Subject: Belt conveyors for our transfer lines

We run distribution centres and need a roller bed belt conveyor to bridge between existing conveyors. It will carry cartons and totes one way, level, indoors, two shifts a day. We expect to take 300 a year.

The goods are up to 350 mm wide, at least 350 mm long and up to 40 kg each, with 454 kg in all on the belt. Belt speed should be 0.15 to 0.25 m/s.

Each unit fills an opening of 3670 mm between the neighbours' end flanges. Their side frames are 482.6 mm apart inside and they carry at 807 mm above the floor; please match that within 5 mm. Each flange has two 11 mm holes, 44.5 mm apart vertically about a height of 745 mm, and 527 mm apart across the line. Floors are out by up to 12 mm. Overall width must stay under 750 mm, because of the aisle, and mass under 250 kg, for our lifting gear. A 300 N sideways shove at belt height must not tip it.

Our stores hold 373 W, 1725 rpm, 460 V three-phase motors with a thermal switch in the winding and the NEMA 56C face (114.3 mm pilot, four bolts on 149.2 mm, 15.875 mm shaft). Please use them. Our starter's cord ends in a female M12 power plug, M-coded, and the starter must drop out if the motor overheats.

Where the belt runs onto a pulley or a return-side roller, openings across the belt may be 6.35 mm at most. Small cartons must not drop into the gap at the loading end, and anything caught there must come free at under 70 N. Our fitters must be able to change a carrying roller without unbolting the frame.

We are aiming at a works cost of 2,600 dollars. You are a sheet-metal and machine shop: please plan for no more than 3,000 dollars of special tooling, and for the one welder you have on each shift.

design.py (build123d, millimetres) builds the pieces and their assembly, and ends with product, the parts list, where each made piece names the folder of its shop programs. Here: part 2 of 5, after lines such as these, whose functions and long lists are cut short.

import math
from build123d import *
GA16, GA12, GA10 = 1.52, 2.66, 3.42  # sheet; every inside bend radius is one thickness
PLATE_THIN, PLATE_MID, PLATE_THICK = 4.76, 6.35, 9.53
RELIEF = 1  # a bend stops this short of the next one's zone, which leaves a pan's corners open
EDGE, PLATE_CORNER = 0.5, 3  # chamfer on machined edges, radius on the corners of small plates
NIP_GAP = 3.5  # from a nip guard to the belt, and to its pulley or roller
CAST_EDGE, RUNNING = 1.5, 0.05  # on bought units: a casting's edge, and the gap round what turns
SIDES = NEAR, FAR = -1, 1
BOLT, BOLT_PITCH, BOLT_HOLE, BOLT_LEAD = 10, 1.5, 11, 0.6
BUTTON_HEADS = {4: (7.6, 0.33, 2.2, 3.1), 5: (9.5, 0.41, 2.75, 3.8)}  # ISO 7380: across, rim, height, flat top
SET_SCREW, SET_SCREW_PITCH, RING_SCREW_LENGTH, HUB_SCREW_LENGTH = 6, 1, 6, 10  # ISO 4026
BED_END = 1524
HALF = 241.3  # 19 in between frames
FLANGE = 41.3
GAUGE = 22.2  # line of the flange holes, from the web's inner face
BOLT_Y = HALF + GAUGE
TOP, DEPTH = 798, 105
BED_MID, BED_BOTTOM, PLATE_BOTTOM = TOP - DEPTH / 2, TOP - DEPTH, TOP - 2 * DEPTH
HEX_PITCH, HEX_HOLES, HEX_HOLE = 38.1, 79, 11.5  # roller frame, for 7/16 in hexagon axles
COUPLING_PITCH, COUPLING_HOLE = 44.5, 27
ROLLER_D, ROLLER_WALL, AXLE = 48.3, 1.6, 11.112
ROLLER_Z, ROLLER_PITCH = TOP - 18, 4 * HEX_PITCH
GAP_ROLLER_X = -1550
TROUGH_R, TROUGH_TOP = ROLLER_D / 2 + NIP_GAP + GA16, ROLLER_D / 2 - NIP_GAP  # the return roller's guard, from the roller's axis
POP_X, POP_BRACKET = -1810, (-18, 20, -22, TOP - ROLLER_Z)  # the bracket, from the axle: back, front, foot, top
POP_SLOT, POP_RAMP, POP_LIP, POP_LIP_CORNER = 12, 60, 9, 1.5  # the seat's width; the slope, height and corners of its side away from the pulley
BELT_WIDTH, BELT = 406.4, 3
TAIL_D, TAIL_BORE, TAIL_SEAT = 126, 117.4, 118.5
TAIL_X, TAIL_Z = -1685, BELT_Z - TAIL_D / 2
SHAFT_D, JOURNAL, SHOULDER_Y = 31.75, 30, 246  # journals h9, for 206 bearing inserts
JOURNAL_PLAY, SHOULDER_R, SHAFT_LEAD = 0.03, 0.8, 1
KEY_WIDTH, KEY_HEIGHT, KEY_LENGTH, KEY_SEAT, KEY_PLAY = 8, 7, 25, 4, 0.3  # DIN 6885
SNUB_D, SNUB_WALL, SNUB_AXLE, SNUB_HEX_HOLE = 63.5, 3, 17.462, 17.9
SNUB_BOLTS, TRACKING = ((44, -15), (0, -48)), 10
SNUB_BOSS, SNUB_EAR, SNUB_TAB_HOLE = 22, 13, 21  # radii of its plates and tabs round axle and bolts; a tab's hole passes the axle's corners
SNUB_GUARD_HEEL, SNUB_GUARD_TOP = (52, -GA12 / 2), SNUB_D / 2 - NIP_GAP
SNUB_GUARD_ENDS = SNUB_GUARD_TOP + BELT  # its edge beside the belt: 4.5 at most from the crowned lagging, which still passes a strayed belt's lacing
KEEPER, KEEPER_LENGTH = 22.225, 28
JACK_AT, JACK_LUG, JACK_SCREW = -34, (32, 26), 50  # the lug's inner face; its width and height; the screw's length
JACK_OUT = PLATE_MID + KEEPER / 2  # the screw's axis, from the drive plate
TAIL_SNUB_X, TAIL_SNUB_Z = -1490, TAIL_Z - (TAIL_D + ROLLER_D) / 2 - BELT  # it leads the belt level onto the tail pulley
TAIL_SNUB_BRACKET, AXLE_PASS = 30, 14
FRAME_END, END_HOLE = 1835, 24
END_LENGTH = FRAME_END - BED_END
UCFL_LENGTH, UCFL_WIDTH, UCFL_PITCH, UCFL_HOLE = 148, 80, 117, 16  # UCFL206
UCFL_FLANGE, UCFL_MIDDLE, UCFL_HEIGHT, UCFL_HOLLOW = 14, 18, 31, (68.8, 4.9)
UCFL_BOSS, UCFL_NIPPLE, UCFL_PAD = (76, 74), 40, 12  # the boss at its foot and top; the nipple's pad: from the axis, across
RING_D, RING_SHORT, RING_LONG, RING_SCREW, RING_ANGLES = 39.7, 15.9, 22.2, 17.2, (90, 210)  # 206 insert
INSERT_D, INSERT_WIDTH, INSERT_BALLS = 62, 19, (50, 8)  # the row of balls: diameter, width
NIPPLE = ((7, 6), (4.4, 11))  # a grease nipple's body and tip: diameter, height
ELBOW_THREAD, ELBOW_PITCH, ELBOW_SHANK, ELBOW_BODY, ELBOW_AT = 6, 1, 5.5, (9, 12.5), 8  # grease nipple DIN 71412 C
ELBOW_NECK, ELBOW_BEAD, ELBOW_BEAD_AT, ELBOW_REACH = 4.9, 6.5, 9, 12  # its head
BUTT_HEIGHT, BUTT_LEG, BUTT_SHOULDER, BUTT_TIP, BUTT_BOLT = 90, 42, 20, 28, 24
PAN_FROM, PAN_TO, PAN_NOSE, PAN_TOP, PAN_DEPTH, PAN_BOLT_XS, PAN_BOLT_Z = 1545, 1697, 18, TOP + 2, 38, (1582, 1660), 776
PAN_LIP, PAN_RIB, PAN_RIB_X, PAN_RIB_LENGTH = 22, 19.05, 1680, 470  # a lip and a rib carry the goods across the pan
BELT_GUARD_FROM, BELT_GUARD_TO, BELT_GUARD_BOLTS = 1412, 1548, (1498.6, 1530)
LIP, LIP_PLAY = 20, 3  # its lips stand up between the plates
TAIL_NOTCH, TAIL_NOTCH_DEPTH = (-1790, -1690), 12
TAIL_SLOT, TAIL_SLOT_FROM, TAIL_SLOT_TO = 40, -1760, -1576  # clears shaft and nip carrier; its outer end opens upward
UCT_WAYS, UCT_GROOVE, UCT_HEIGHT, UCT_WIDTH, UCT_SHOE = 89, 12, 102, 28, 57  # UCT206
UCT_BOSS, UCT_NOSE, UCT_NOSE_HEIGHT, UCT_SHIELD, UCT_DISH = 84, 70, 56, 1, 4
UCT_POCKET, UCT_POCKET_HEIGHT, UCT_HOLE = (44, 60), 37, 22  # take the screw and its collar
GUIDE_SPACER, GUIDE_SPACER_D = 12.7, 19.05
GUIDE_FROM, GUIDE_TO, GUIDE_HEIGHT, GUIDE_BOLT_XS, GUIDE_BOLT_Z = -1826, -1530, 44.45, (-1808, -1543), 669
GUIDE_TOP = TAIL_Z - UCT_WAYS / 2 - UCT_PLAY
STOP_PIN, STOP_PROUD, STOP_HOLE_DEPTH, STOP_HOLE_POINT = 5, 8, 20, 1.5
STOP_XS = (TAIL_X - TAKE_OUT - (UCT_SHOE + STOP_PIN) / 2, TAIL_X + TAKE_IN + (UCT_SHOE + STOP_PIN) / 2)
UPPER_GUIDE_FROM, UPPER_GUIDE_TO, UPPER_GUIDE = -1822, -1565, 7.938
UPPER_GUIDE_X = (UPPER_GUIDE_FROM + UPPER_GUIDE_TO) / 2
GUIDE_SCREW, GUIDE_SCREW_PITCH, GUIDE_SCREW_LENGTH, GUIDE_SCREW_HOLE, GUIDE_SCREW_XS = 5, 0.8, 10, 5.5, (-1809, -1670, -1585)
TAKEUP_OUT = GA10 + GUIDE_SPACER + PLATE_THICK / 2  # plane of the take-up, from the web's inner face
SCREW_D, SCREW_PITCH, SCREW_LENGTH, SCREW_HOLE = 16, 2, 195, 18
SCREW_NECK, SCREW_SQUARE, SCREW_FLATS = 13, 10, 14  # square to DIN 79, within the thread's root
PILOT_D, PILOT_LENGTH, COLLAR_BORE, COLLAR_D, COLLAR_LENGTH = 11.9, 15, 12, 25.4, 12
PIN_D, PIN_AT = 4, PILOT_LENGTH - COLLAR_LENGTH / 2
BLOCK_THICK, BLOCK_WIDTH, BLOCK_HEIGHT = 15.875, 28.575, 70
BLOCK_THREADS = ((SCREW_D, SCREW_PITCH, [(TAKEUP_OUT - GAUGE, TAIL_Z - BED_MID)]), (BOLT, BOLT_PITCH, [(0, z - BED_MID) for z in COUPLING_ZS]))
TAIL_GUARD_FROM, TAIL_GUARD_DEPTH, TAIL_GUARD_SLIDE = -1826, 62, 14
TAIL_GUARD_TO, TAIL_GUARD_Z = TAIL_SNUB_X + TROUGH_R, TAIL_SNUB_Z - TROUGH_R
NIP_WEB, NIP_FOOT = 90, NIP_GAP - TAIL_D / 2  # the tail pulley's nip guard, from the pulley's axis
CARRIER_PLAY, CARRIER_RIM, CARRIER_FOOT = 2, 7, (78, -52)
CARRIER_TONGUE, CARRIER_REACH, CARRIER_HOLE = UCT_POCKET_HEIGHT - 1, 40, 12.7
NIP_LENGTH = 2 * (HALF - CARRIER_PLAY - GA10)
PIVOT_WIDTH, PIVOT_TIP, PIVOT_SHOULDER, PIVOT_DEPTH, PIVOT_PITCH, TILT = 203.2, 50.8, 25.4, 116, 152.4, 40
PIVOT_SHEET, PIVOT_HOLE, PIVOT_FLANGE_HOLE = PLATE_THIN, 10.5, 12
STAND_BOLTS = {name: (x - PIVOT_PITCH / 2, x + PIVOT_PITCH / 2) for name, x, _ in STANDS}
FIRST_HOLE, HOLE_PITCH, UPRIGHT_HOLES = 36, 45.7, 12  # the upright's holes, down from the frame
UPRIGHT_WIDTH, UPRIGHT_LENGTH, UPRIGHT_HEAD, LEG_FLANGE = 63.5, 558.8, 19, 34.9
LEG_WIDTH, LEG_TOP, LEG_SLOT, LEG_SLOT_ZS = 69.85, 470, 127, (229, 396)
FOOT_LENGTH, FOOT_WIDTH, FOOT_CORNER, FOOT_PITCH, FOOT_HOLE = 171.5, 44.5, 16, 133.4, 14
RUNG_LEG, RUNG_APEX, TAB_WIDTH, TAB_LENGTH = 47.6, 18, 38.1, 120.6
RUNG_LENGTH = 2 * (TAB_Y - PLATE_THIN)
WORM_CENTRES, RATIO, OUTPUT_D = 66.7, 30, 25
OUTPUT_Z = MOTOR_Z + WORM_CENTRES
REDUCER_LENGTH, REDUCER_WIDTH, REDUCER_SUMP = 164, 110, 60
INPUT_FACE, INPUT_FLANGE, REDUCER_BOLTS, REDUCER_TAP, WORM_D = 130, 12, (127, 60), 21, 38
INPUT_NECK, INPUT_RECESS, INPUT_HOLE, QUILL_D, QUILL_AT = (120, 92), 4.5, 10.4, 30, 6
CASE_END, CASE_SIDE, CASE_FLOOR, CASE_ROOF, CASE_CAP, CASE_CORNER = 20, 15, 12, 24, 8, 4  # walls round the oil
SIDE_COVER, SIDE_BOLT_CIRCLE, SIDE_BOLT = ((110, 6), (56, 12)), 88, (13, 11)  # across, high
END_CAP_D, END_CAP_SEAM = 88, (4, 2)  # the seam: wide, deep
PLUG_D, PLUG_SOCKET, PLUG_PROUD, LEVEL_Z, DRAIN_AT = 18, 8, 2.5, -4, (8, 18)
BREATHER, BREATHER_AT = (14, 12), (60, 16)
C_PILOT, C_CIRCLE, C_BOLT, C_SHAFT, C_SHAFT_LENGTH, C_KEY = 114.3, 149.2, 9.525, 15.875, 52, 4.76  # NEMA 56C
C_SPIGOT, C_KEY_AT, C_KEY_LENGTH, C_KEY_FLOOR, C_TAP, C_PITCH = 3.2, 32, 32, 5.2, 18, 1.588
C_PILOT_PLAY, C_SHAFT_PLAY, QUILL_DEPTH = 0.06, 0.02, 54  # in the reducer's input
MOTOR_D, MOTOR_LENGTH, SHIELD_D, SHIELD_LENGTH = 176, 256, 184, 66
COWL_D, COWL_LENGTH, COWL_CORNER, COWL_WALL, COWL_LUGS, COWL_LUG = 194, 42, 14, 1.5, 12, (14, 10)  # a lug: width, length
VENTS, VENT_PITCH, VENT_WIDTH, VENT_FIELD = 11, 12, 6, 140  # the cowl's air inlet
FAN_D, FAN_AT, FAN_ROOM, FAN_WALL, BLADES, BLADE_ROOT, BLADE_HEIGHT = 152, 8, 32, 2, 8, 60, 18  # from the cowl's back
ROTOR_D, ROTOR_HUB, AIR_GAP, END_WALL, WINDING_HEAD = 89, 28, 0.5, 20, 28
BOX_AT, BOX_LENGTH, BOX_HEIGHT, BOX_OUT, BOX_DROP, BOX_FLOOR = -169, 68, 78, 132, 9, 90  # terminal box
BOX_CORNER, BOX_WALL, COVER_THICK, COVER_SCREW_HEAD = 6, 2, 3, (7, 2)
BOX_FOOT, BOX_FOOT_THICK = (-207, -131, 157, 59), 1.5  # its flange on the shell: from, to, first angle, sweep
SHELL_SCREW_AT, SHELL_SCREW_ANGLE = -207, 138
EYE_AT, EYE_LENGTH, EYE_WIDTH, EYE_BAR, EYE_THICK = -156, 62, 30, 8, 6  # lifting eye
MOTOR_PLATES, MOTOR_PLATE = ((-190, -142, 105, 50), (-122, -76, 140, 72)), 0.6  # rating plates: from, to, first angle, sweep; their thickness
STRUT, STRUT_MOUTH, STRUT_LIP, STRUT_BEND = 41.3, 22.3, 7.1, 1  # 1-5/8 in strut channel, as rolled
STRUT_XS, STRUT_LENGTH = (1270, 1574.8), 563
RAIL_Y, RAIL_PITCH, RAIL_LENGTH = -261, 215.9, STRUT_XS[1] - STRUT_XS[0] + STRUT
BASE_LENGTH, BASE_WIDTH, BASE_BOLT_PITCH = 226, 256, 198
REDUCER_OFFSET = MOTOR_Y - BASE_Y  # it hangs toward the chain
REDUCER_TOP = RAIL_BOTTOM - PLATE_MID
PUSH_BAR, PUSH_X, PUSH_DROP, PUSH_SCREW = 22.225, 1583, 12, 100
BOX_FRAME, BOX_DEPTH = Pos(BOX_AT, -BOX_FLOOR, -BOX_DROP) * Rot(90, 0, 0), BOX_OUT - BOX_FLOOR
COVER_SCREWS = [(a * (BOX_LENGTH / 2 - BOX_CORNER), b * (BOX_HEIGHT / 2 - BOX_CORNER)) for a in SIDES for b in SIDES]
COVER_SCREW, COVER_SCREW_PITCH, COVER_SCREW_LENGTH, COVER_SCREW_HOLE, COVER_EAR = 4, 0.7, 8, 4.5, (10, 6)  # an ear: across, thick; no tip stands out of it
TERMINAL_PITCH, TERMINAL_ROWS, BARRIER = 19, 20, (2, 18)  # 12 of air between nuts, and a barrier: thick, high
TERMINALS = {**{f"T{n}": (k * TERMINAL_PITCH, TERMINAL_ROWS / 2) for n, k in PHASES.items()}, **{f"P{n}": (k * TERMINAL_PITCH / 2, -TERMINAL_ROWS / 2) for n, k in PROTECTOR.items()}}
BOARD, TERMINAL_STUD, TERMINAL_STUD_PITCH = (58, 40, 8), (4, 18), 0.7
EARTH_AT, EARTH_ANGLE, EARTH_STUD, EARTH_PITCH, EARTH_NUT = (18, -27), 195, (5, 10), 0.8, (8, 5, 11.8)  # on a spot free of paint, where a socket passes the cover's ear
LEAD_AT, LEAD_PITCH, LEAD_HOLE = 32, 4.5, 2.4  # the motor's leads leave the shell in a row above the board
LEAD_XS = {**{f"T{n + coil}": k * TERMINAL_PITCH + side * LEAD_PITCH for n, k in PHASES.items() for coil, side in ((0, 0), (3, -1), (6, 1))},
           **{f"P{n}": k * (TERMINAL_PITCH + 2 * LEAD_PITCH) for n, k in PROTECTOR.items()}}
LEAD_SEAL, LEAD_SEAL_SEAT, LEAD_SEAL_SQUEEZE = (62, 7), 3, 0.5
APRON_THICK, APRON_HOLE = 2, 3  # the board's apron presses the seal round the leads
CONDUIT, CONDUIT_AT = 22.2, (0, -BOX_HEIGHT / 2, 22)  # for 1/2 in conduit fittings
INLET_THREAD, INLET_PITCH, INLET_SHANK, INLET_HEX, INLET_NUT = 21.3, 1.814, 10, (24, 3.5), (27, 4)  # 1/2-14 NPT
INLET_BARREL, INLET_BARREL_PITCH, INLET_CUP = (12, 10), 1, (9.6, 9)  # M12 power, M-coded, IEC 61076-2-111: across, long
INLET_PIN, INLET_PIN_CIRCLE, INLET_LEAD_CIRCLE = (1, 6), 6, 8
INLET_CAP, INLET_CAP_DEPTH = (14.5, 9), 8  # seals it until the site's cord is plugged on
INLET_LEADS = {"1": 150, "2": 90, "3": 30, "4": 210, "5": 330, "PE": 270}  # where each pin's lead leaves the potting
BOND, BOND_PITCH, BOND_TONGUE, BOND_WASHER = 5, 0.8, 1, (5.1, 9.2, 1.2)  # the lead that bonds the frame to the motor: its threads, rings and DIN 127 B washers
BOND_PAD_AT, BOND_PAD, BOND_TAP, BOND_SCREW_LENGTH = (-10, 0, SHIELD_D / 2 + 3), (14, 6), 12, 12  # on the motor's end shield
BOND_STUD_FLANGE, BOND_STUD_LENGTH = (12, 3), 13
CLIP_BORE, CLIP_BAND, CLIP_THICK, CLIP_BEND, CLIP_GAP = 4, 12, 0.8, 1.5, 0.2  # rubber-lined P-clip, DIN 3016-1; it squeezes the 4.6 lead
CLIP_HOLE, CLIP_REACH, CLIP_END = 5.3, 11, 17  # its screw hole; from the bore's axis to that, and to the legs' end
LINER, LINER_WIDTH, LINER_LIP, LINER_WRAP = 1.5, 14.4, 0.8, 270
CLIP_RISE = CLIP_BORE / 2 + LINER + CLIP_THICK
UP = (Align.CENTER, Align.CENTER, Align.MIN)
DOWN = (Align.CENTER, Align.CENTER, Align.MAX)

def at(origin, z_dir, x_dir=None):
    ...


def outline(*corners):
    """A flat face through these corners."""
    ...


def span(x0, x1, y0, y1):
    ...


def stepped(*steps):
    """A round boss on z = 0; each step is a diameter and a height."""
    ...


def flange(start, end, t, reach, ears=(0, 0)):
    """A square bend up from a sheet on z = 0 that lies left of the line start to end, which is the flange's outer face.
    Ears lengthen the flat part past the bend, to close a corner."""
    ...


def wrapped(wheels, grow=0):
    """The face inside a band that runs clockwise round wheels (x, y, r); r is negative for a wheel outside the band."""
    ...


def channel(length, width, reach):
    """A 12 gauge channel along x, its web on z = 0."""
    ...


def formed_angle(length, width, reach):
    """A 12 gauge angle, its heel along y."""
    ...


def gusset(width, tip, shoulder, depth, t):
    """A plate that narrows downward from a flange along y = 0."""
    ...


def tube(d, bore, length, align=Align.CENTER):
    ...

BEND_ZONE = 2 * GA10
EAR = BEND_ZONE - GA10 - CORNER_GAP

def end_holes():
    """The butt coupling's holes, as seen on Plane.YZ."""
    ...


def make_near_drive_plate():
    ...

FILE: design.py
def other_hand(piece):
    with BuildPart() as mirrored:
        mirror(piece, Plane.YZ)
    return mirrored.part


def make_far_drive_plate():
    return other_hand(make_near_drive_plate())


def make_near_tail_plate():
    end, edge = BEND_ZONE - END_LENGTH, DEPTH - BEND_ZONE
    notch = [x + BED_END for x in TAIL_NOTCH]
    with BuildSketch() as slot:  # with its bearings and upper guides off, the pulley lifts out
        add(span(TAIL_SLOT_FROM, TAIL_SLOT_TO, TAIL_Z - TAIL_SLOT / 2, TAIL_Z + TAIL_SLOT / 2))
        add(span(TAIL_SLOT_FROM, TAIL_SLOT_FROM + TAIL_SLOT, TAIL_Z, TOP))
        fillet(slot.vertices(), PLATE_CORNER)
    with BuildPart() as plate:
        with BuildSketch():
            add(span(end, -BEND_ZONE, -edge, edge))
            add(span(*notch, DEPTH - TAIL_NOTCH_DEPTH, DEPTH), mode=Mode.SUBTRACT)
            with Locations((BED_END, -BED_BOTTOM)):
                add(slot.sketch, mode=Mode.SUBTRACT)
                with Locations((GAP_ROLLER_X, ROLLER_Z)):
                    RegularPolygon(HEX_HOLE / 2, 6, major_radius=False, rotation=30, mode=Mode.SUBTRACT)
                with Locations(*[(x, GUIDE_BOLT_Z) for x in GUIDE_BOLT_XS]):
                    Rectangle(BOLT_HOLE, BOLT_HOLE, mode=Mode.SUBTRACT)
        extrude(amount=GA10)
        add(flange((end, -DEPTH), (-BEND_ZONE, -DEPTH), GA10, FLANGE, (EAR, EAR)))
        add(flange((0, -edge), (0, edge), GA10, FLANGE, (GA10, GA10)))
        add(flange((-BEND_ZONE, DEPTH), (notch[1], DEPTH), GA10, FLANGE, (EAR, 0)))
        add(flange((notch[0], DEPTH), (end, DEPTH), GA10, FLANGE, (0, EAR)))
        add(flange((-END_LENGTH, edge), (-END_LENGTH, -edge), GA10, FLANGE, (GA10, GA10)))
        with BuildSketch(Plane.XZ.offset(DEPTH)):
            with Locations(*[(x + BED_END, GAUGE) for x in STAND_BOLTS["tail"]]):
                Circle(BOLT_HOLE / 2)
        extrude(amount=-GA10, mode=Mode.SUBTRACT)
        with BuildSketch(Plane.XZ.offset(-DEPTH)):
            with Locations(*[(x + BED_END, TAKEUP_OUT) for x in GUIDE_SCREW_XS]):
                Circle(GUIDE_SCREW_HOLE / 2)
        extrude(amount=GA10, mode=Mode.SUBTRACT)
        for x, middle, d in ((GA10 - END_LENGTH, (DEPTH / 2, GAUGE), END_HOLE), (0, (TAIL_Z - BED_BOTTOM, TAKEUP_OUT), SCREW_HOLE)):
            with BuildSketch(Plane.YZ.offset(x)):
                add(end_holes())
                with Locations(middle):
                    Circle(d / 2)
            extrude(amount=-GA10, mode=Mode.SUBTRACT)
    return plate.part


def make_far_tail_plate():
    return other_hand(make_near_tail_plate())


def make_butt_angle():
    half = [(BEND_ZONE, BUTT_HEIGHT / 2), (BUTT_SHOULDER, BUTT_HEIGHT / 2), (BUTT_LEG, BUTT_TIP / 2)]
    with BuildPart() as angle:
        with BuildSketch():
            add(outline(*half, *[(x, -y) for x, y in half[::-1]]))
            with Locations((BUTT_BOLT, 0)):
                Circle(BOLT_HOLE / 2, mode=Mode.SUBTRACT)
        extrude(amount=GA10)
        add(flange((0, BUTT_HEIGHT / 2), (0, -BUTT_HEIGHT / 2), GA10, FLANGE - GA10))
        with BuildSketch(Plane.YZ):
            with Locations((0, GAUGE - GA10)), GridLocations(COUPLING_PITCH, 0, 2, 1):
                Circle(BOLT_HOLE / 2)
        extrude(amount=GA10, mode=Mode.SUBTRACT)
    return angle.part


def snub_outline(*more):
    return wrapped([(0, 0, SNUB_BOSS), *more, *[(x, y, SNUB_EAR) for x, y in SNUB_BOLTS]])


def make_snub_plate():
    with BuildPart() as plate:
        with BuildSketch():
            add(snub_outline())
            RegularPolygon(SNUB_HEX_HOLE / 2, 6, major_radius=False, mode=Mode.SUBTRACT)
            with Locations(*SNUB_BOLTS):
                Circle(BOLT_HOLE / 2, mode=Mode.SUBTRACT)
        extrude(amount=PLATE_MID / 2, both=True)
    return plate.part


def make_snub_keeper():
    """Welded over a snub plate's hexagon: it keeps the axle in, and is the jack screw's nut."""
    with BuildPart() as keeper:
        Box(KEEPER_LENGTH, KEEPER, KEEPER)
        Cylinder(BOLT / 2, KEEPER_LENGTH, rotation=(0, 90, 0), mode=Mode.SUBTRACT)
    return keeper.part


def make_jack_lug():
    """Welded on the far drive plate: the belt is tracked from the side that the chain guard leaves free. The screw lies in its fork."""
    width, height = JACK_LUG
    with BuildPart() as lug:
        with BuildSketch() as blank:
            add(span(-width / 2, width / 2, -JACK_OUT, height - JACK_OUT))
            fillet(blank.vertices().group_by(Axis.Y)[-1], PLATE_CORNER)
            with Locations((0, height / 2)):
                SlotCenterToCenter(height, BOLT_HOLE, rotation=90, mode=Mode.SUBTRACT)
        extrude(amount=PLATE_MID)
    return lug.part


def make_snub_guard():
    """Fills the nip where the return run meets the snub: one leg stands square to the belt, the other to the roller.
    Beside the belt the first steps up to the bare ends of the drive pulley."""
    low, high = (top - SNUB_GUARD_HEEL[1] for top in (SNUB_GUARD_TOP, SNUB_GUARD_ENDS))
    edge, end = BELT_WIDTH / 2, HALF - GA10
    with BuildPart() as guard:
        add(formed_angle(2 * end, low, SNUB_GUARD_HEEL[0] - SNUB_D / 2 - NIP_GAP))
        with BuildSketch():
            for s in SIDES:
                add(outline((low, s * edge), (high, s * (edge + BELT)), (high, s * end), (low, s * end)))
        extrude(amount=GA12)
    return guard.part


def make_snub_guard_tab():
    """Welded on each end of the guard. It sits on the snub's axle and bolts, so the guard keeps its gaps when the belt is tracked."""
    with BuildPart() as tab:
        with BuildSketch():
            add(snub_outline((SNUB_GUARD_HEEL[0], SNUB_GUARD_ENDS, PLATE_CORNER)))
            Circle(SNUB_TAB_HOLE / 2, mode=Mode.SUBTRACT)
            with Locations(*SNUB_BOLTS):
                Rectangle(BOLT_HOLE, BOLT_HOLE, mode=Mode.SUBTRACT)
        extrude(amount=GA10 / 2, both=True)
    return tab.part


def make_filler_pan():
    """Closes the nip ahead of the drive pulley. Drawn flanges up."""
    end, y = (PAN_TO - PAN_FROM) / 2, HALF - 3 * GA12
    with BuildPart() as pan:
        add(channel(2 * end, 2 * HALF, PAN_DEPTH))
        extrude(span(-end - RELIEF, end + PAN_NOSE, -y, y), GA12)
        add(flange((-end - RELIEF - 2 * GA12, y), (-end - RELIEF - 2 * GA12, -y), GA12, PAN_LIP))
        with BuildSketch(Plane.XZ):
            with Locations(*[(x - (PAN_FROM + PAN_TO) / 2, PAN_TOP - PAN_BOLT_Z) for x in PAN_BOLT_XS]):
                Circle(BOLT_HOLE / 2)
        extrude(amount=HALF, both=True, mode=Mode.SUBTRACT)
    return pan.part


def make_pan_rib():
    with BuildPart() as rib:
        Box(PLATE_MID, PAN_RIB_LENGTH, PAN_RIB)
    return rib.part


def make_belt_guard():
    length, inside = BELT_GUARD_TO - BELT_GUARD_FROM, HALF - LIP_PLAY
    with BuildPart() as guard:
        with BuildSketch():
            add(span(2 * GA16, length - 2 * GA16, -inside, inside))
            add(span(3 * GA16, length - 3 * GA16, -STRUT_LENGTH / 2, STRUT_LENGTH / 2))
            with Locations(*[(x - BELT_GUARD_FROM, s * BOLT_Y) for x in BELT_GUARD_BOLTS for s in SIDES]):
                Circle(BOLT_HOLE / 2, mode=Mode.SUBTRACT)
        extrude(amount=GA16)
        add(flange((0, inside), (0, -inside), GA16, LIP))
        add(flange((length, -inside), (length, inside), GA16, LIP))
    return guard.part


def make_tail_guard():
    """A tray under the tail pulley that carries the tail snub, and closes its nip with floor and end wall.
    With the guides' nuts slackened, it slides toward the tail and comes down off their bolts, snub and all."""
    length, back = TAIL_GUARD_TO - TAIL_GUARD_FROM, 2 * GA16
    end, y, half = length - back, HALF - back, BOLT_HOLE / 2
    with BuildPart() as guard:
        extrude(span(back, end, -y, y), GA16)
        add(flange((back, -HALF), (end, -HALF), GA16, TAIL_GUARD_DEPTH))
        add(flange((length, -y), (length, y), GA16, TROUGH_R + TROUGH_TOP))
        add(flange((end, HALF), (back, HALF), GA16, TAIL_GUARD_DEPTH))
        add(flange((0, y), (0, -y), GA16, TAIL_GUARD_DEPTH))
        with BuildSketch(Plane.XZ), Locations((-TAIL_GUARD_FROM, -TAIL_GUARD_Z)):
            with Locations(*[(x, GUIDE_BOLT_Z) for x in GUIDE_BOLT_XS]):
                add(span(-half, TAIL_GUARD_SLIDE, -half, half))
                add(span(TAIL_GUARD_SLIDE - half, TAIL_GUARD_SLIDE + BOLT_HOLE, -half, TAIL_GUARD_DEPTH))
            with Locations((TAIL_SNUB_X, TAIL_SNUB_Z)):
                Circle(AXLE_PASS / 2)
        extrude(amount=HALF, both=True, mode=Mode.SUBTRACT)
    return guard.part


def make_tail_snub_bracket():
    with BuildPart() as bracket:
        with BuildSketch():
            RectangleRounded(TAIL_SNUB_BRACKET, TAIL_SNUB_BRACKET, PLATE_CORNER)
            RegularPolygon(HEX_HOLE / 2, 6, major_radius=False, rotation=30, mode=Mode.SUBTRACT)
        extrude(amount=GA12)
    return bracket.part


def make_nip_guard():
    """A channel inside the belt's loop that fills the tail pulley's nip. Drawn flanges up; x runs down from the pulley's axis."""
    top, foot, y, r = -GA16 / 2, -NIP_FOOT, NIP_LENGTH / 2, TAIL_D / 2 + NIP_GAP
    with BuildPart() as guard:
        extrude(span(top + 2 * GA16, foot - 2 * GA16, -y, y), GA16)
        add(flange((top, y), (top, -y), GA16, NIP_WEB - r))
        add(flange((foot, -y), (foot, y), GA16, NIP_WEB - math.sqrt(r**2 - (foot - GA16) ** 2)))
    return guard.part


def make_near_nip_carrier():
    """Welded on the nip guard's end. Its tongue reaches through the tail plate into the bearing's pocket, where it sits on the screw's pilot
    and is clamped by its collar: the guard travels with the pulley. The origin lies on the pulley's axis."""
    face, half, back = UCT_POCKET[0], CARRIER_TONGUE / 2, NIP_WEB + CARRIER_RIM
    root, neck = face + BEND_ZONE, face + 2 * BEND_ZONE
    with BuildPart() as carrier:
        with BuildSketch() as blank:
            add(outline((root, half), (neck, half), (neck + half - CARRIER_RIM, CARRIER_RIM), (back, CARRIER_RIM), (back, CARRIER_FOOT[1]), CARRIER_FOOT, (neck, -half), (root, -half)))
            fillet(blank.vertices().group_by(Axis.X)[-1], PLATE_CORNER)
        extrude(amount=GA10)
        add(flange((face, half), (face, -half), GA10, CARRIER_REACH))
        with Locations(at((face, 0, GA10 + CARRIER_PLAY + TAKEUP_OUT), (1, 0, 0))):
            Cylinder(CARRIER_HOLE / 2, GA10, align=UP, mode=Mode.SUBTRACT)
    return carrier.part


def make_far_nip_carrier():
    return other_hand(make_near_nip_carrier())


def make_pop_out_bracket():
    """The axle's lower flats lie in a vee. Toward the pulley an upright wall holds it against the goods.
    The other side leans away: what is wedged between belt and roller lifts the roller out, clear of the pulley."""
    back, _, _, top = POP_BRACKET
    wall, seat = POP_SLOT / 2, -AXLE / math.sqrt(3)
    shoulder = seat + wall / math.sqrt(3)
    crest = -wall - (POP_LIP - shoulder) / math.tan(math.radians(POP_RAMP))
    with BuildPart() as bracket:
        with BuildSketch() as blank:
            add(span(*POP_BRACKET))
            add(outline((back, top), (back, POP_LIP), (crest, POP_LIP), (-wall, shoulder), (0, seat), (wall, shoulder), (wall, top)), mode=Mode.SUBTRACT)
            levels = blank.vertices().group_by(Axis.Y)
            fillet(levels[0] + levels[-1], PLATE_CORNER)
            fillet(blank.vertices().filter_by(lambda corner: math.isclose(corner.Y, POP_LIP)), POP_LIP_CORNER)
        extrude(amount=PLATE_THIN / 2, both=True)
    return bracket.part


# ---- Take-up
def make_lower_guide():
    """The origin lies on the edge that the bearing slides on."""
    with BuildPart() as guide:
        with BuildSketch():
            add(span(0, GUIDE_TO - GUIDE_FROM, -GUIDE_HEIGHT, 0))
            with Locations(*[(x - GUIDE_FROM, GUIDE_BOLT_Z - GUIDE_TOP) for x in GUIDE_BOLT_XS]):
                Circle(BOLT_HOLE / 2, mode=Mode.SUBTRACT)
        extrude(amount=PLATE_THICK / 2, both=True)
        with Locations(*[at((x - GUIDE_FROM, 0, 0), (0, 1, 0)) for x in STOP_XS]):
            Cylinder(STOP_PIN / 2, STOP_HOLE_DEPTH - STOP_HOLE_POINT, align=DOWN, mode=Mode.SUBTRACT)  # for the pins that stop the bearing's shoe
            with Locations((0, 0, -STOP_HOLE_DEPTH)):
                Cone(0, STOP_PIN / 2, STOP_HOLE_POINT, align=UP, mode=Mode.SUBTRACT)
    return guide.part


def guide_screw_places():
    return [Pos(x - UPPER_GUIDE_X, 0, 0) for x in GUIDE_SCREW_XS]


def make_upper_guide():
    """Screwed under the top flange; it comes off sideways with the bearing."""
    with BuildPart() as guide:
        Box(UPPER_GUIDE_TO - UPPER_GUIDE_FROM, PLATE_THICK, UPPER_GUIDE, align=DOWN)
        with Locations(*guide_screw_places()):
            Hole(GUIDE_SCREW / 2)
    return guide.part


def bush(d, bore, length):
    with BuildPart() as turned:
        add(tube(d, bore, length, UP))
        chamfer(turned.edges().filter_by(GeomType.CIRCLE), EDGE)
    return turned.part


def make_guide_spacer():
    return bush(GUIDE_SPACER_D, BOLT_HOLE, GUIDE_SPACER)


def make_take_up_block():
    """The take-up screw's nut; the coupling's two bolts hold it."""
    with BuildPart() as block:
        Box(BLOCK_WIDTH, BLOCK_HEIGHT, BLOCK_THICK)
        for d, _, places in BLOCK_THREADS:
            with Locations(*places):
                Hole(d / 2)
    return block.part


def make_take_up_screw():
    """M16, its tip on z = 0. The collar on its pilot moves the bearing; a spanner turns the square."""
    pilot, neck, r, end = PILOT_D / 2, SCREW_NECK / 2, SCREW_D / 2, SCREW_LENGTH - SCREW_FLATS
    with BuildPart() as screw:
        with BuildSketch(Plane.XZ):
            add(outline((0, 0), (pilot - EDGE, 0), (pilot, EDGE), (pilot, PILOT_LENGTH), (neck, PILOT_LENGTH), (r, PILOT_LENGTH + r - neck), (r, end - r + neck),
                        (neck, end), (neck, SCREW_LENGTH - EDGE), (neck - EDGE, SCREW_LENGTH), (0, SCREW_LENGTH)))
        revolve(axis=Axis.Z)
        with BuildSketch(Plane.XY.offset(SCREW_LENGTH)):
            Circle(SCREW_D)
            Rectangle(SCREW_SQUARE, SCREW_SQUARE, mode=Mode.SUBTRACT)
        extrude(amount=-SCREW_FLATS, mode=Mode.SUBTRACT)
        with Locations(at((0, 0, PIN_AT), (1, 0, 0))):
            Hole(PIN_D / 2)
    return screw.part


def make_take_up_collar():
    with BuildPart() as collar:
        add(bush(COLLAR_D, COLLAR_BORE, COLLAR_LENGTH))
        with Locations(at((0, 0, COLLAR_LENGTH / 2), (1, 0, 0))):
            Hole(PIN_D / 2)
    return collar.part

def make_take_up_housing():
    """The shaft's axis is z, the nose points along +x."""
    with BuildPart() as housing:
        with BuildSketch():
            Circle(UCT_BOSS / 2 + CAST_EDGE)
            RectangleRounded(UCT_SHOE, UCT_HEIGHT, 2 * CAST_EDGE)
            with Locations((UCT_NOSE / 2, 0)):
                RectangleRounded(UCT_NOSE, UCT_NOSE_HEIGHT, 4 * CAST_EDGE)
            Circle(INSERT_D / 2 + RUNNING, mode=Mode.SUBTRACT)
            add(span(*UCT_POCKET, -UCT_POCKET_HEIGHT / 2, UCT_POCKET_HEIGHT / 2), mode=Mode.SUBTRACT)
        extrude(amount=UCT_WIDTH / 2, both=True)
        with GridLocations(0, UCT_HEIGHT, 1, 2):
            Box(2 * UCT_SHOE, UCT_HEIGHT - UCT_WAYS, UCT_GROOVE, mode=Mode.SUBTRACT)
        with Locations(at((UCT_POCKET[1], 0, 0), (1, 0, 0))):
            Cylinder(UCT_HOLE / 2, UCT_NOSE, align=UP, mode=Mode.SUBTRACT)
        with Locations(at((-UCT_BOSS / 2, 0, 0), (-1, 0, 0))):
            add(stepped(*NIPPLE))
    return housing.part


def raceway():
    """The room in an outer ring for the inner ring and its balls."""
    with BuildPart() as room:
        Cylinder(RING_D / 2 + RUNNING, INSERT_WIDTH)
        Cylinder(INSERT_BALLS[0] / 2 + RUNNING, INSERT_BALLS[1] + 2 * RUNNING)
    return room.part


def make_take_up_outer_ring():
    """The insert's outer ring with the dished shields that keep it in the housing."""
    r, face, seal = INSERT_D / 2, UCT_WIDTH / 2, INSERT_WIDTH / 2
    half = [(r, face), (UCT_BOSS / 2, face), (UCT_BOSS / 2 - UCT_SHIELD, face + UCT_SHIELD), (r - UCT_SHIELD, face + UCT_SHIELD), (r - UCT_DISH, seal), (0, seal)]
    with BuildPart() as ring:
        with BuildSketch(Plane.XZ):
            add(outline(*half, *[(r, -z) for r, z in half[::-1]]))
        revolve(axis=Axis.Z)
        add(raceway(), mode=Mode.SUBTRACT)
    return ring.part


def ring_screws():
    """The set screws' places on a bearing insert, their tips on the shaft."""
    return [Rot(0, 0, angle) * at(((JOURNAL - JOURNAL_PLAY) / 2 + RING_SCREW_LENGTH, 0, RING_SCREW), (1, 0, 0)) for angle in RING_ANGLES]


def make_inner_ring():
    with BuildPart() as ring:
        with Locations((0, 0, -RING_SHORT)):
            add(tube(RING_D, JOURNAL, RING_SHORT + RING_LONG, UP))
        chamfer(ring.edges().filter_by(GeomType.CIRCLE), SHOULDER_R)
        add(tube(INSERT_BALLS[0], JOURNAL, INSERT_BALLS[1]))  # the row of balls
        with Locations(*ring_screws()):
            Cylinder(SET_SCREW / 2, 2 * RING_SCREW_LENGTH, align=DOWN, mode=Mode.SUBTRACT)
    return ring.part


def nipple_seat():
    return at((0, UCFL_NIPPLE, (UCFL_FLANGE + UCFL_HEIGHT) / 2), (0, 1, 0))


def make_grease_nipple():
    """Its head, along +x, is turned toward the gap in the drive plate's top flange."""
    with BuildPart() as nipple:
        Cylinder(ELBOW_THREAD / 2, ELBOW_SHANK, align=DOWN)
        with BuildSketch():
            RegularPolygon(ELBOW_BODY[0] / 2, 6, major_radius=False, rotation=30)
        extrude(amount=ELBOW_BODY[1])
        with Locations(at((0, 0, ELBOW_AT), (1, 0, 0))):
            Cylinder(ELBOW_NECK / 2, ELBOW_BEAD_AT, align=UP)
            with Locations((0, 0, ELBOW_BEAD_AT)):
                Sphere(ELBOW_BEAD / 2)
        split(bisect_by=Plane.YZ.offset(ELBOW_REACH), keep=Keep.BOTTOM)
    return nipple.part


def make_drive_bearing_housing():
    """The bolts lie on x."""
    boss, lug = UCFL_WIDTH / 2, (UCFL_LENGTH - UCFL_PITCH) / 2
    with BuildPart() as housing:
        extrude(wrapped([(-UCFL_PITCH / 2, 0, lug), (0, 0, boss), (UCFL_PITCH / 2, 0, lug), (0, 0, boss)]), UCFL_FLANGE, dir=(0, 0, 1))
        fillet(housing.edges().group_by(Axis.Z)[-1], CAST_EDGE)
        with Locations((0, 0, UCFL_FLANGE)):
            Cone(*[d / 2 for d in UCFL_BOSS], UCFL_HEIGHT - UCFL_FLANGE, align=UP)
        with Locations(nipple_seat()):
            Cylinder(UCFL_PAD / 2, UCFL_NIPPLE, align=DOWN)
            Cylinder(ELBOW_THREAD / 2, UCFL_NIPPLE, align=DOWN, mode=Mode.SUBTRACT)
        with Locations((0, 0, UCFL_MIDDLE)):
            Sphere(INSERT_D / 2 + RUNNING, mode=Mode.SUBTRACT)  # the insert swivels in this seat
        Cylinder(UCFL_HOLLOW[0] / 2, UCFL_HOLLOW[1], align=UP, mode=Mode.SUBTRACT)
        with GridLocations(UCFL_PITCH, 0, 2, 1):
            Hole(UCFL_HOLE / 2)
    return housing.part


def make_drive_bearing_outer_ring():
    with BuildPart() as ring:
        Sphere(INSERT_D / 2)
        Cylinder(INSERT_D, INSERT_WIDTH, mode=Mode.INTERSECT)
        add(raceway(), mode=Mode.SUBTRACT)
    return ring.part


# ---- Stands
def make_pivot_plate():
    pivot = (0, -FIRST_HOLE - HOLE_PITCH)
    with BuildPart() as plate:
        add(gusset(PIVOT_WIDTH, PIVOT_TIP, PIVOT_SHOULDER, PIVOT_DEPTH, PIVOT_SHEET))
        with BuildSketch():
            with BuildLine(mode=Mode.PRIVATE):
                swing = CenterArc(pivot, HOLE_PITCH, 90 - TILT, 2 * TILT)
            SlotArc(swing, BOLT_HOLE)
            with Locations(pivot):
                Circle(PIVOT_HOLE / 2)
        extrude(amount=PIVOT_SHEET, dir=(0, 0, 1), mode=Mode.SUBTRACT)
        with BuildSketch(Plane.XZ):
            with Locations((0, FLANGE - GAUGE)), GridLocations(PIVOT_PITCH, 0, 2, 1):
                Circle(PIVOT_FLANGE_HOLE / 2)
        extrude(amount=PIVOT_SHEET, mode=Mode.SUBTRACT)
    return plate.part


def make_upright():
    """The origin lies in the first hole, on the web's outer face; y is up."""
    with BuildPart() as upright:
        with Locations(Location((0, UPRIGHT_HEAD - UPRIGHT_LENGTH / 2, 0), (0, 0, 90))):
            add(channel(UPRIGHT_LENGTH, UPRIGHT_WIDTH, LEG_FLANGE))
        with Locations(*[(0, -k * HOLE_PITCH) for k in range(UPRIGHT_HOLES)]):
            Cylinder(BOLT_HOLE / 2, GA12, align=UP, mode=Mode.SUBTRACT)
    return upright.part


def make_leg():
    """The origin lies on the floor, under the web's outer face; y is up."""
    with BuildPart() as leg:
        with Locations(Location((0, (LEG_TOP + PLATE_MID) / 2, 0), (0, 0, 90))):
            add(channel(LEG_TOP - PLATE_MID, LEG_WIDTH, LEG_FLANGE))
        with BuildSketch():
            with Locations(*[(0, z) for z in LEG_SLOT_ZS]):
                SlotCenterToCenter(LEG_SLOT, BOLT_HOLE, rotation=90)
        extrude(amount=GA12, mode=Mode.SUBTRACT)
    return leg.part


def make_foot():
    with BuildPart() as foot:
        with BuildSketch():
            RectangleRounded(FOOT_LENGTH, FOOT_WIDTH, FOOT_CORNER)
            with GridLocations(FOOT_PITCH, 0, 2, 1):
                Circle(FOOT_HOLE / 2, mode=Mode.SUBTRACT)  # for 3/8 in floor anchors
        extrude(amount=PLATE_MID)
    return foot.part


def make_rung():
    return formed_angle(RUNG_LENGTH, RUNG_LEG, RUNG_LEG)


def make_rung_tab():
    with BuildPart() as tab:
        with BuildSketch():
            RectangleRounded(TAB_WIDTH, TAB_LENGTH, PLATE_CORNER)
            with GridLocations(0, 2 * HOLE_PITCH, 1, 2):
                Circle(BOLT_HOLE / 2, mode=Mode.SUBTRACT)
        extrude(amount=PLATE_THIN)
    return tab.part


# ---- Motor base
def strut_section():
    """Its back lies on y = 0, its mouth points downward."""
    wall, lip, skin = (STRUT - GA12) / 2, (STRUT_MOUTH + GA12) / 2, GA12 / 2
    half = [(lip, STRUT_LIP - STRUT), (lip, skin - STRUT), (wall, skin - STRUT), (wall, -skin)]
    with BuildSketch() as section:
        with BuildLine():
            FilletPolyline(*half, *[(-u, v) for u, v in half[::-1]], radius=STRUT_BEND + skin)
        trace(line_width=GA12)
    return section.sketch


def strut(length, hole_pitch):
    with BuildPart() as cut:
        with BuildSketch(Plane.YZ):
            add(strut_section())
        extrude(amount=length / 2, both=True)
        with GridLocations(hole_pitch, 0, 2, 1):
            Cylinder(BOLT_HOLE / 2, GA12, align=DOWN, mode=Mode.SUBTRACT)
    return cut.part


def make_cross_strut():
    return strut(STRUT_LENGTH, 2 * BOLT_Y)


def make_motor_rail():
    return strut(RAIL_LENGTH, STRUT_XS[1] - STRUT_XS[0])


def make_reducer_plate():
    with BuildPart() as plate:
        with BuildSketch():
            RectangleRounded(BASE_LENGTH, BASE_WIDTH, PLATE_CORNER)
            for y, pitches in ((0, (BASE_BOLT_PITCH, RAIL_PITCH)), (REDUCER_OFFSET, REDUCER_BOLTS)):
                with Locations((0, y)), GridLocations(*pitches, 2, 2):
                    Circle(BOLT_HOLE / 2, mode=Mode.SUBTRACT)
        extrude(amount=PLATE_MID)
    return plate.part


def make_push_bar():
    """Carries the screw that pushes the reducer along its rails to tighten the chain."""
    with BuildPart() as bar:
        Box(PUSH_BAR, BASE_WIDTH, PUSH_BAR, align=DOWN)
        with GridLocations(0, RAIL_PITCH, 1, 2):
            Hole(BOLT_HOLE / 2)
        with Locations((0, REDUCER_OFFSET, -PUSH_DROP)):
            Cylinder(BOLT / 2, PUSH_BAR, rotation=(0, 90, 0), mode=Mode.SUBTRACT)
    return bar.part


# ---- Motor: the axis is x, the C face lies on x = 0
def inlet_seat():
    """Under the terminal box, on its conduit hole; z points down."""
    return BOX_FRAME * at(CONDUIT_AT, (0, -1, 0))


def make_motor_case():
    r, shield, cowl, back = MOTOR_D / 2, SHIELD_D / 2, COWL_D / 2, -MOTOR_LENGTH
    rim, tail, bore, stator = back + COWL_LENGTH, back + FAN_ROOM, C_SHAFT / 2 + RUNNING, ROTOR_D / 2 + AIR_GAP
    with BuildPart() as case:
        with BuildSketch():  # end shields, shell and stator
            add(outline((C_SPIGOT, bore), (C_SPIGOT, C_PILOT / 2), (0, C_PILOT / 2), (0, shield - CAST_EDGE), (-CAST_EDGE, shield),
                        (CAST_EDGE - SHIELD_LENGTH, shield), (-SHIELD_LENGTH, r), (tail + 4 * CAST_EDGE, r), (tail, r - 4 * CAST_EDGE), (tail, bore)))
            add(span(tail + END_WALL, -END_WALL, 0, stator), mode=Mode.SUBTRACT)
        revolve(axis=Axis.X)
        with BuildSketch():  # fan cowl
            with BuildLine():
                for inset in (0, COWL_WALL):
                    FilletPolyline((back + inset, 0), (back + inset, cowl - inset), (rim, cowl - inset), radius=COWL_CORNER - inset)
                Line((back, 0), (back + COWL_WALL, 0))
                Line((rim, cowl), (rim, cowl - COWL_WALL))
            make_face()
        revolve(axis=Axis.X)
        with BuildSketch(Plane.YZ.offset(rim)):  # the cowl's lugs; the air leaves between them
            with PolarLocations((r + cowl - COWL_WALL) / 2, COWL_LUGS):
                Rectangle(cowl - r, COWL_LUG[0])
        extrude(amount=-COWL_LUG[1])
        with BuildSketch(Plane.YZ.offset(back)):  # air inlet
            for slot in GridLocations(0, VENT_PITCH, 1, VENTS).local_locations:
                with Locations(slot):
                    SlotOverall(math.sqrt(VENT_FIELD**2 - 4 * slot.position.Y**2), VENT_WIDTH)
        extrude(amount=COWL_WALL, mode=Mode.SUBTRACT)
        for (x0, x1, start, sweep), thick in (*[(plate, MOTOR_PLATE) for plate in MOTOR_PLATES], (BOX_FOOT, BOX_FOOT_THICK)):
            with BuildSketch(Plane.XY.rotated((start, 0, 0))):
                add(span(x0, x1, r - thick, r + thick))
            revolve(axis=Axis.X, revolution_arc=sweep)
        with Locations(Rot(SHELL_SCREW_ANGLE, 0, 0) * at((SHELL_SCREW_AT, r - EDGE, 0), (0, 1, 0))):
            add(dome(*BUTTON_HEADS[5]))
        with BuildSketch(Plane.XY.offset(r - EYE_THICK / 2)):  # lifting eye, folded flat
            with Locations((EYE_AT, 0)):
                SlotOverall(EYE_LENGTH, EYE_WIDTH)
                SlotOverall(EYE_LENGTH - 2 * EYE_BAR, EYE_WIDTH - 2 * EYE_BAR, mode=Mode.SUBTRACT)
        extrude(amount=EYE_THICK)
        for inset, floor, mode in ((0, (r + stator) / 2, Mode.ADD), (BOX_WALL, BOX_FLOOR, Mode.SUBTRACT)):  # terminal box
            with BuildSketch(Plane.XZ.offset(BOX_OUT)):
                with Locations((BOX_AT, -BOX_DROP)):
                    RectangleRounded(BOX_LENGTH - 2 * inset, BOX_HEIGHT - 2 * inset, BOX_CORNER - inset)
            extrude(amount=floor - BOX_OUT, mode=mode)
        with BuildSketch(Plane.YZ):
            with PolarLocations(C_CIRCLE / 2, 4, 45):
                Circle(C_BOLT / 2)
        extrude(amount=-C_TAP, mode=Mode.SUBTRACT)
        with Locations(inlet_seat()):
            Cylinder(CONDUIT / 2, 3 * BOX_WALL, mode=Mode.SUBTRACT)
        with Locations(*[BOX_FRAME * Pos(x, y, BOX_DEPTH) for x, y in COVER_SCREWS]):  # ears for the cover's screws
            Cylinder(COVER_EAR[0] / 2, COVER_EAR[1], align=DOWN)
            Cylinder(COVER_SCREW / 2, COVER_EAR[1], align=DOWN, mode=Mode.SUBTRACT)
        with BuildSketch(Plane(BOX_FRAME * Pos(0, LEAD_AT))):  # the lead seal's seat
            SlotOverall(*LEAD_SEAL)
        extrude(amount=-LEAD_SEAL_SEAT, mode=Mode.SUBTRACT)
        with Locations(BOX_FRAME * Pos(*EARTH_AT)):
            add(stepped(EARTH_STUD))
        with Locations(BOND_PAD_AT):  # outer earth terminal, spot-faced bare
            Cylinder(BOND_PAD[0] / 2, BOND_PAD[1], align=DOWN)
            Cylinder(BOND / 2, BOND_TAP, align=DOWN, mode=Mode.SUBTRACT)
    return case.part


def make_motor_rotor():
    fan, front, rear = FAN_AT - MOTOR_LENGTH, -END_WALL - 4 * RUNNING, FAN_ROOM + END_WALL + 4 * RUNNING - MOTOR_LENGTH
    with BuildPart() as rotor:
        with BuildSketch():  # shaft, bearing shoulders, cage, fan hub and fan disc
            for x0, x1, d in ((fan, C_SHAFT_LENGTH, C_SHAFT), (rear, front, ROTOR_HUB), (rear + WINDING_HEAD, front - WINDING_HEAD, ROTOR_D),
                              (fan, fan + FAN_WALL + BLADE_HEIGHT, ROTOR_HUB), (fan, fan + FAN_WALL, FAN_D)):
                add(span(x0, x1, 0, d / 2))
        revolve(axis=Axis.X)
        chamfer(rotor.edges().filter_by(GeomType.CIRCLE).sort_by(Axis.X)[-1], SHAFT_LEAD)
        with BuildSketch(Plane.YZ.offset(fan + FAN_WALL)):
            with PolarLocations(0, BLADES):
                add(span(BLADE_ROOT / 2, FAN_D / 2 - FAN_WALL, -FAN_WALL / 2, FAN_WALL / 2))
        extrude(amount=BLADE_HEIGHT)
        with Locations((C_KEY_AT, 0, C_KEY_FLOOR)):
            Box(C_KEY_LENGTH, C_KEY, C_KEY, align=UP, mode=Mode.SUBTRACT)
    return rotor.part


def make_terminal_cover():
    with BuildPart() as cover:
        with BuildSketch():
            RectangleRounded(BOX_LENGTH + 2 * EDGE, BOX_HEIGHT + 2 * EDGE, BOX_CORNER + EDGE)
        extrude(amount=COVER_THICK)  # with its bonded gasket
        fillet(cover.edges().group_by(Axis.Z)[-1], CAST_EDGE)
        with Locations(*COVER_SCREWS):
            Hole(COVER_SCREW_HOLE / 2)
    return cover.part


def make_cover_screw():
    head, height = COVER_SCREW_HEAD
    with BuildPart() as screw:
        Cylinder(COVER_SCREW / 2, COVER_SCREW_LENGTH, align=DOWN)
        chamfer(screw.edges().sort_by(Axis.Z)[0], EDGE)
        Cylinder(head / 2, height, align=UP)
        with Locations((0, 0, height)):
            Box(head, height / 2, height, mode=Mode.SUBTRACT)
    return screw.part


def make_terminal_board():
    """The three phases lie in the upper row and the protector's 120 V in the lower; each stud has a bay of its own."""
    thick, height = BARRIER
    with BuildPart() as board:
        Box(*BOARD, align=UP)
        Box(BOARD[0], thick, height, align=UP)
        with Locations((0, -BOARD[1] / 4), *[(s * TERMINAL_PITCH / 2, BOARD[1] / 4) for s in SIDES]):
            Box(thick, BOARD[1] / 2, height, align=UP)
        with Locations(*TERMINALS.values()):
            add(stepped(TERMINAL_STUD))
        with BuildSketch():  # apron
            add(span(-BOARD[0] / 2, BOARD[0] / 2, 0, LEAD_AT))
            with Locations((0, LEAD_AT)):
                SlotOverall(*LEAD_SEAL)
            with Locations(*[(x, LEAD_AT) for x in LEAD_XS.values()]):
                Circle(APRON_HOLE / 2, mode=Mode.SUBTRACT)
        extrude(amount=APRON_THICK)
    return board.part


def make_lead_seal():
    """Keeps the motor's eleven leads apart and off the shell's edge."""
    with BuildPart() as seal:
        with BuildSketch(Plane.XY.offset(-LEAD_SEAL_SEAT)):
            SlotOverall(*LEAD_SEAL)
            with Locations(*[(x, 0) for x in LEAD_XS.values()]):
                Circle(LEAD_HOLE / 2, mode=Mode.SUBTRACT)
        extrude(amount=LEAD_SEAL_SEAT + LEAD_SEAL_SQUEEZE)
    return seal.part


def make_supply_inlet():
    """It has the pins, so nothing live can be touched once the site's plug is off. Its leads are potted in its back."""
    mouth = INLET_HEX[1] + INLET_BARREL[1]
    with BuildPart() as inlet:
        Cylinder(INLET_THREAD / 2, INLET_SHANK, align=DOWN)
        chamfer(inlet.edges().sort_by(Axis.Z)[0], SHAFT_LEAD)
        add(hexagon(*INLET_HEX))  # with the sealing ring in its face
        Cylinder(INLET_BARREL[0] / 2, mouth, align=UP)
        chamfer(inlet.edges().sort_by(Axis.Z)[-1], EDGE)
        with Locations((0, 0, mouth - INLET_CUP[1])):
            Cylinder(INLET_CUP[0] / 2, INLET_CUP[1], align=UP, mode=Mode.SUBTRACT)
            add(stepped(INLET_PIN))
            with PolarLocations(INLET_PIN_CIRCLE / 2, len(INLET_LEADS) - 1, 270):
                add(stepped(INLET_PIN))
    return inlet.part


def make_inlet_cap():
    with BuildPart() as cap:
        Cylinder(INLET_CAP[0] / 2, INLET_CAP[1], align=UP)
        chamfer(cap.edges().sort_by(Axis.Z)[-1], EDGE)
        Cylinder(INLET_BARREL[0] / 2, INLET_CAP_DEPTH, align=UP, mode=Mode.SUBTRACT)
    return cap.part


def make_bond_stud():
    """Stud-welded, which leaves no mark outside, and capped for coating: its flange stays bare."""
    with BuildPart() as stud:
        add(stepped(BOND_STUD_FLANGE, (BOND, BOND_STUD_LENGTH)))
        chamfer(stud.edges().sort_by(Axis.Z)[-1], BOLT_LEAD)
    return stud.part


def make_bond_clip():
    """The bore runs along y, and the legs lie on z = 0."""
    loop, bend, upper = CLIP_RISE - CLIP_THICK / 2, CLIP_BEND + CLIP_THICK / 2, 1.5 * CLIP_THICK + CLIP_GAP
    fall = math.degrees(math.asin((CLIP_RISE - upper - bend) / (loop + bend)))
    knee = (loop + bend) * math.cos(math.radians(fall))
    with BuildPart() as clip:
        with BuildSketch(Plane.XZ):
            with BuildLine():
                Line((CLIP_END, CLIP_THICK / 2), (0, CLIP_THICK / 2))
                CenterArc((0, CLIP_RISE), loop, -90, -270 - fall)
                CenterArc((knee, upper + bend), bend, 180 - fall, 90 + fall)
                Line((knee, upper), (CLIP_END, upper))
            trace(line_width=CLIP_THICK)
        extrude(amount=CLIP_BAND / 2, both=True)
        fillet(clip.edges().filter_by(Axis.Z).group_by(Axis.X)[-1], PLATE_CORNER)
        with Locations((CLIP_REACH, 0)):
            Hole(CLIP_HOLE / 2)
    return clip.part


def make_bond_clip_liner():
    """A rubber channel over the band's edges."""
    with BuildPart() as liner:
        with BuildSketch(Plane.YZ):
            add(span(-LINER_WIDTH / 2, LINER_WIDTH / 2, -LINER_LIP, CLIP_THICK + LINER))
            add(span(-CLIP_BAND / 2, CLIP_BAND / 2, 0, CLIP_THICK), mode=Mode.SUBTRACT)
            add(span(-CLIP_BAND / 3, CLIP_BAND / 3, -LINER_LIP, 0), mode=Mode.SUBTRACT)
        revolve(axis=Axis((0, 0, CLIP_RISE), (0, 1, 0)), revolution_arc=LINER_WRAP)
    return liner.part


# ---- Worm reducer: the output's axis is y, the worm lies under it along x
def make_reducer_housing():
    top, bottom, end, side = REDUCER_TOP - OUTPUT_Z, -WORM_CENTRES - REDUCER_SUMP, REDUCER_LENGTH / 2, REDUCER_WIDTH / 2
    worm = at((-INPUT_FACE, 0, -WORM_CENTRES), (1, 0, 0))
    with BuildPart() as housing:
        with Locations((0, 0, bottom)):
            Box(REDUCER_LENGTH, REDUCER_WIDTH, top - bottom, align=UP)
        fillet(housing.edges().filter_by(Axis.Y), CASE_CORNER)
        chamfer(housing.faces().filter_by(Axis.Y).edges(), CAST_EDGE)
        with Locations(worm):  # NEMA 56C input
            Cylinder(SHIELD_D / 2, INPUT_FLANGE, align=UP)
            with Locations((0, 0, INPUT_FLANGE)):
                Cone(*[d / 2 for d in INPUT_NECK], INPUT_FACE - end - INPUT_FLANGE, align=UP)
            Cylinder((C_PILOT + C_PILOT_PLAY) / 2, INPUT_RECESS, align=UP, mode=Mode.SUBTRACT)
            with PolarLocations(C_CIRCLE / 2, 4, 45):
                Cylinder(INPUT_HOLE / 2, INPUT_FLANGE, align=UP, mode=Mode.SUBTRACT)
            Cylinder(QUILL_D / 2 + RUNNING, INPUT_FACE + end - CASE_CAP, align=UP, mode=Mode.SUBTRACT)
        covers = [at((0, s * side, 0), (0, s, 0)) for s in SIDES]
        with Locations(*covers):  # bearing covers
            add(stepped(*SIDE_COVER))
        with BuildSketch(*covers):
            with PolarLocations(SIDE_BOLT_CIRCLE / 2, 4, 45):
                RegularPolygon(SIDE_BOLT[0] / 2, 6, major_radius=False)
        extrude(amount=SIDE_BOLT[1])
        with Locations((0, 0, bottom + CASE_FLOOR)):  # the oil room
            Box(2 * (end - CASE_END), 2 * (side - CASE_SIDE), top - bottom - CASE_FLOOR - CASE_ROOF, align=UP, mode=Mode.SUBTRACT)
        with Locations(at((0, side, 0), (0, -1, 0))):
            Cylinder(OUTPUT_D / 2 + RUNNING, 2 * REDUCER_WIDTH, align=UP, mode=Mode.SUBTRACT)
        with BuildSketch(Plane.YZ.offset(end)):  # seam round the worm's end cap
            with Locations((0, -WORM_CENTRES)):
                Circle(END_CAP_D / 2)
                Circle(END_CAP_D / 2 - END_CAP_SEAM[0], mode=Mode.SUBTRACT)
        extrude(amount=-END_CAP_SEAM[1], mode=Mode.SUBTRACT)
        for plug in (at((end, 0, LEVEL_Z), (1, 0, 0)), at((DRAIN_AT[0], -side, bottom + DRAIN_AT[1]), (0, -1, 0))):  # level and drain plugs
            with BuildSketch(Plane(plug)):
                Circle(PLUG_D / 2)
                RegularPolygon(PLUG_SOCKET / 2, 6, major_radius=False, mode=Mode.SUBTRACT)
            extrude(amount=PLUG_PROUD)
        with BuildSketch(at((BREATHER_AT[0], side, top - BREATHER_AT[1]), (0, 1, 0))):
            RegularPolygon(BREATHER[0] / 2, 6, major_radius=False)
        extrude(amount=BREATHER[1])
        with Locations((0, 0, top)), GridLocations(*REDUCER_BOLTS, 2, 2):
            Cylinder(BOLT / 2, REDUCER_TAP, align=DOWN, mode=Mode.SUBTRACT)
    return housing.part


def make_reducer_worm():
    """The origin lies on the input face."""
    room, end = REDUCER_LENGTH / 2 - CASE_END - 2 * RUNNING, INPUT_FACE + REDUCER_LENGTH / 2 - CASE_CAP - 1
    with BuildPart() as worm:
        with BuildSketch():
            add(span(QUILL_AT, end, 0, QUILL_D / 2))
            add(span(INPUT_FACE - room, INPUT_FACE + room, 0, WORM_D / 2))
            add(span(0, QUILL_DEPTH, 0, (C_SHAFT + C_SHAFT_PLAY) / 2), mode=Mode.SUBTRACT)
        revolve(axis=Axis.X)
        Box(2 * C_SHAFT_LENGTH, C_KEY, C_KEY_FLOOR + C_KEY + KEY_PLAY, align=UP, mode=Mode.SUBTRACT)
    return worm.part
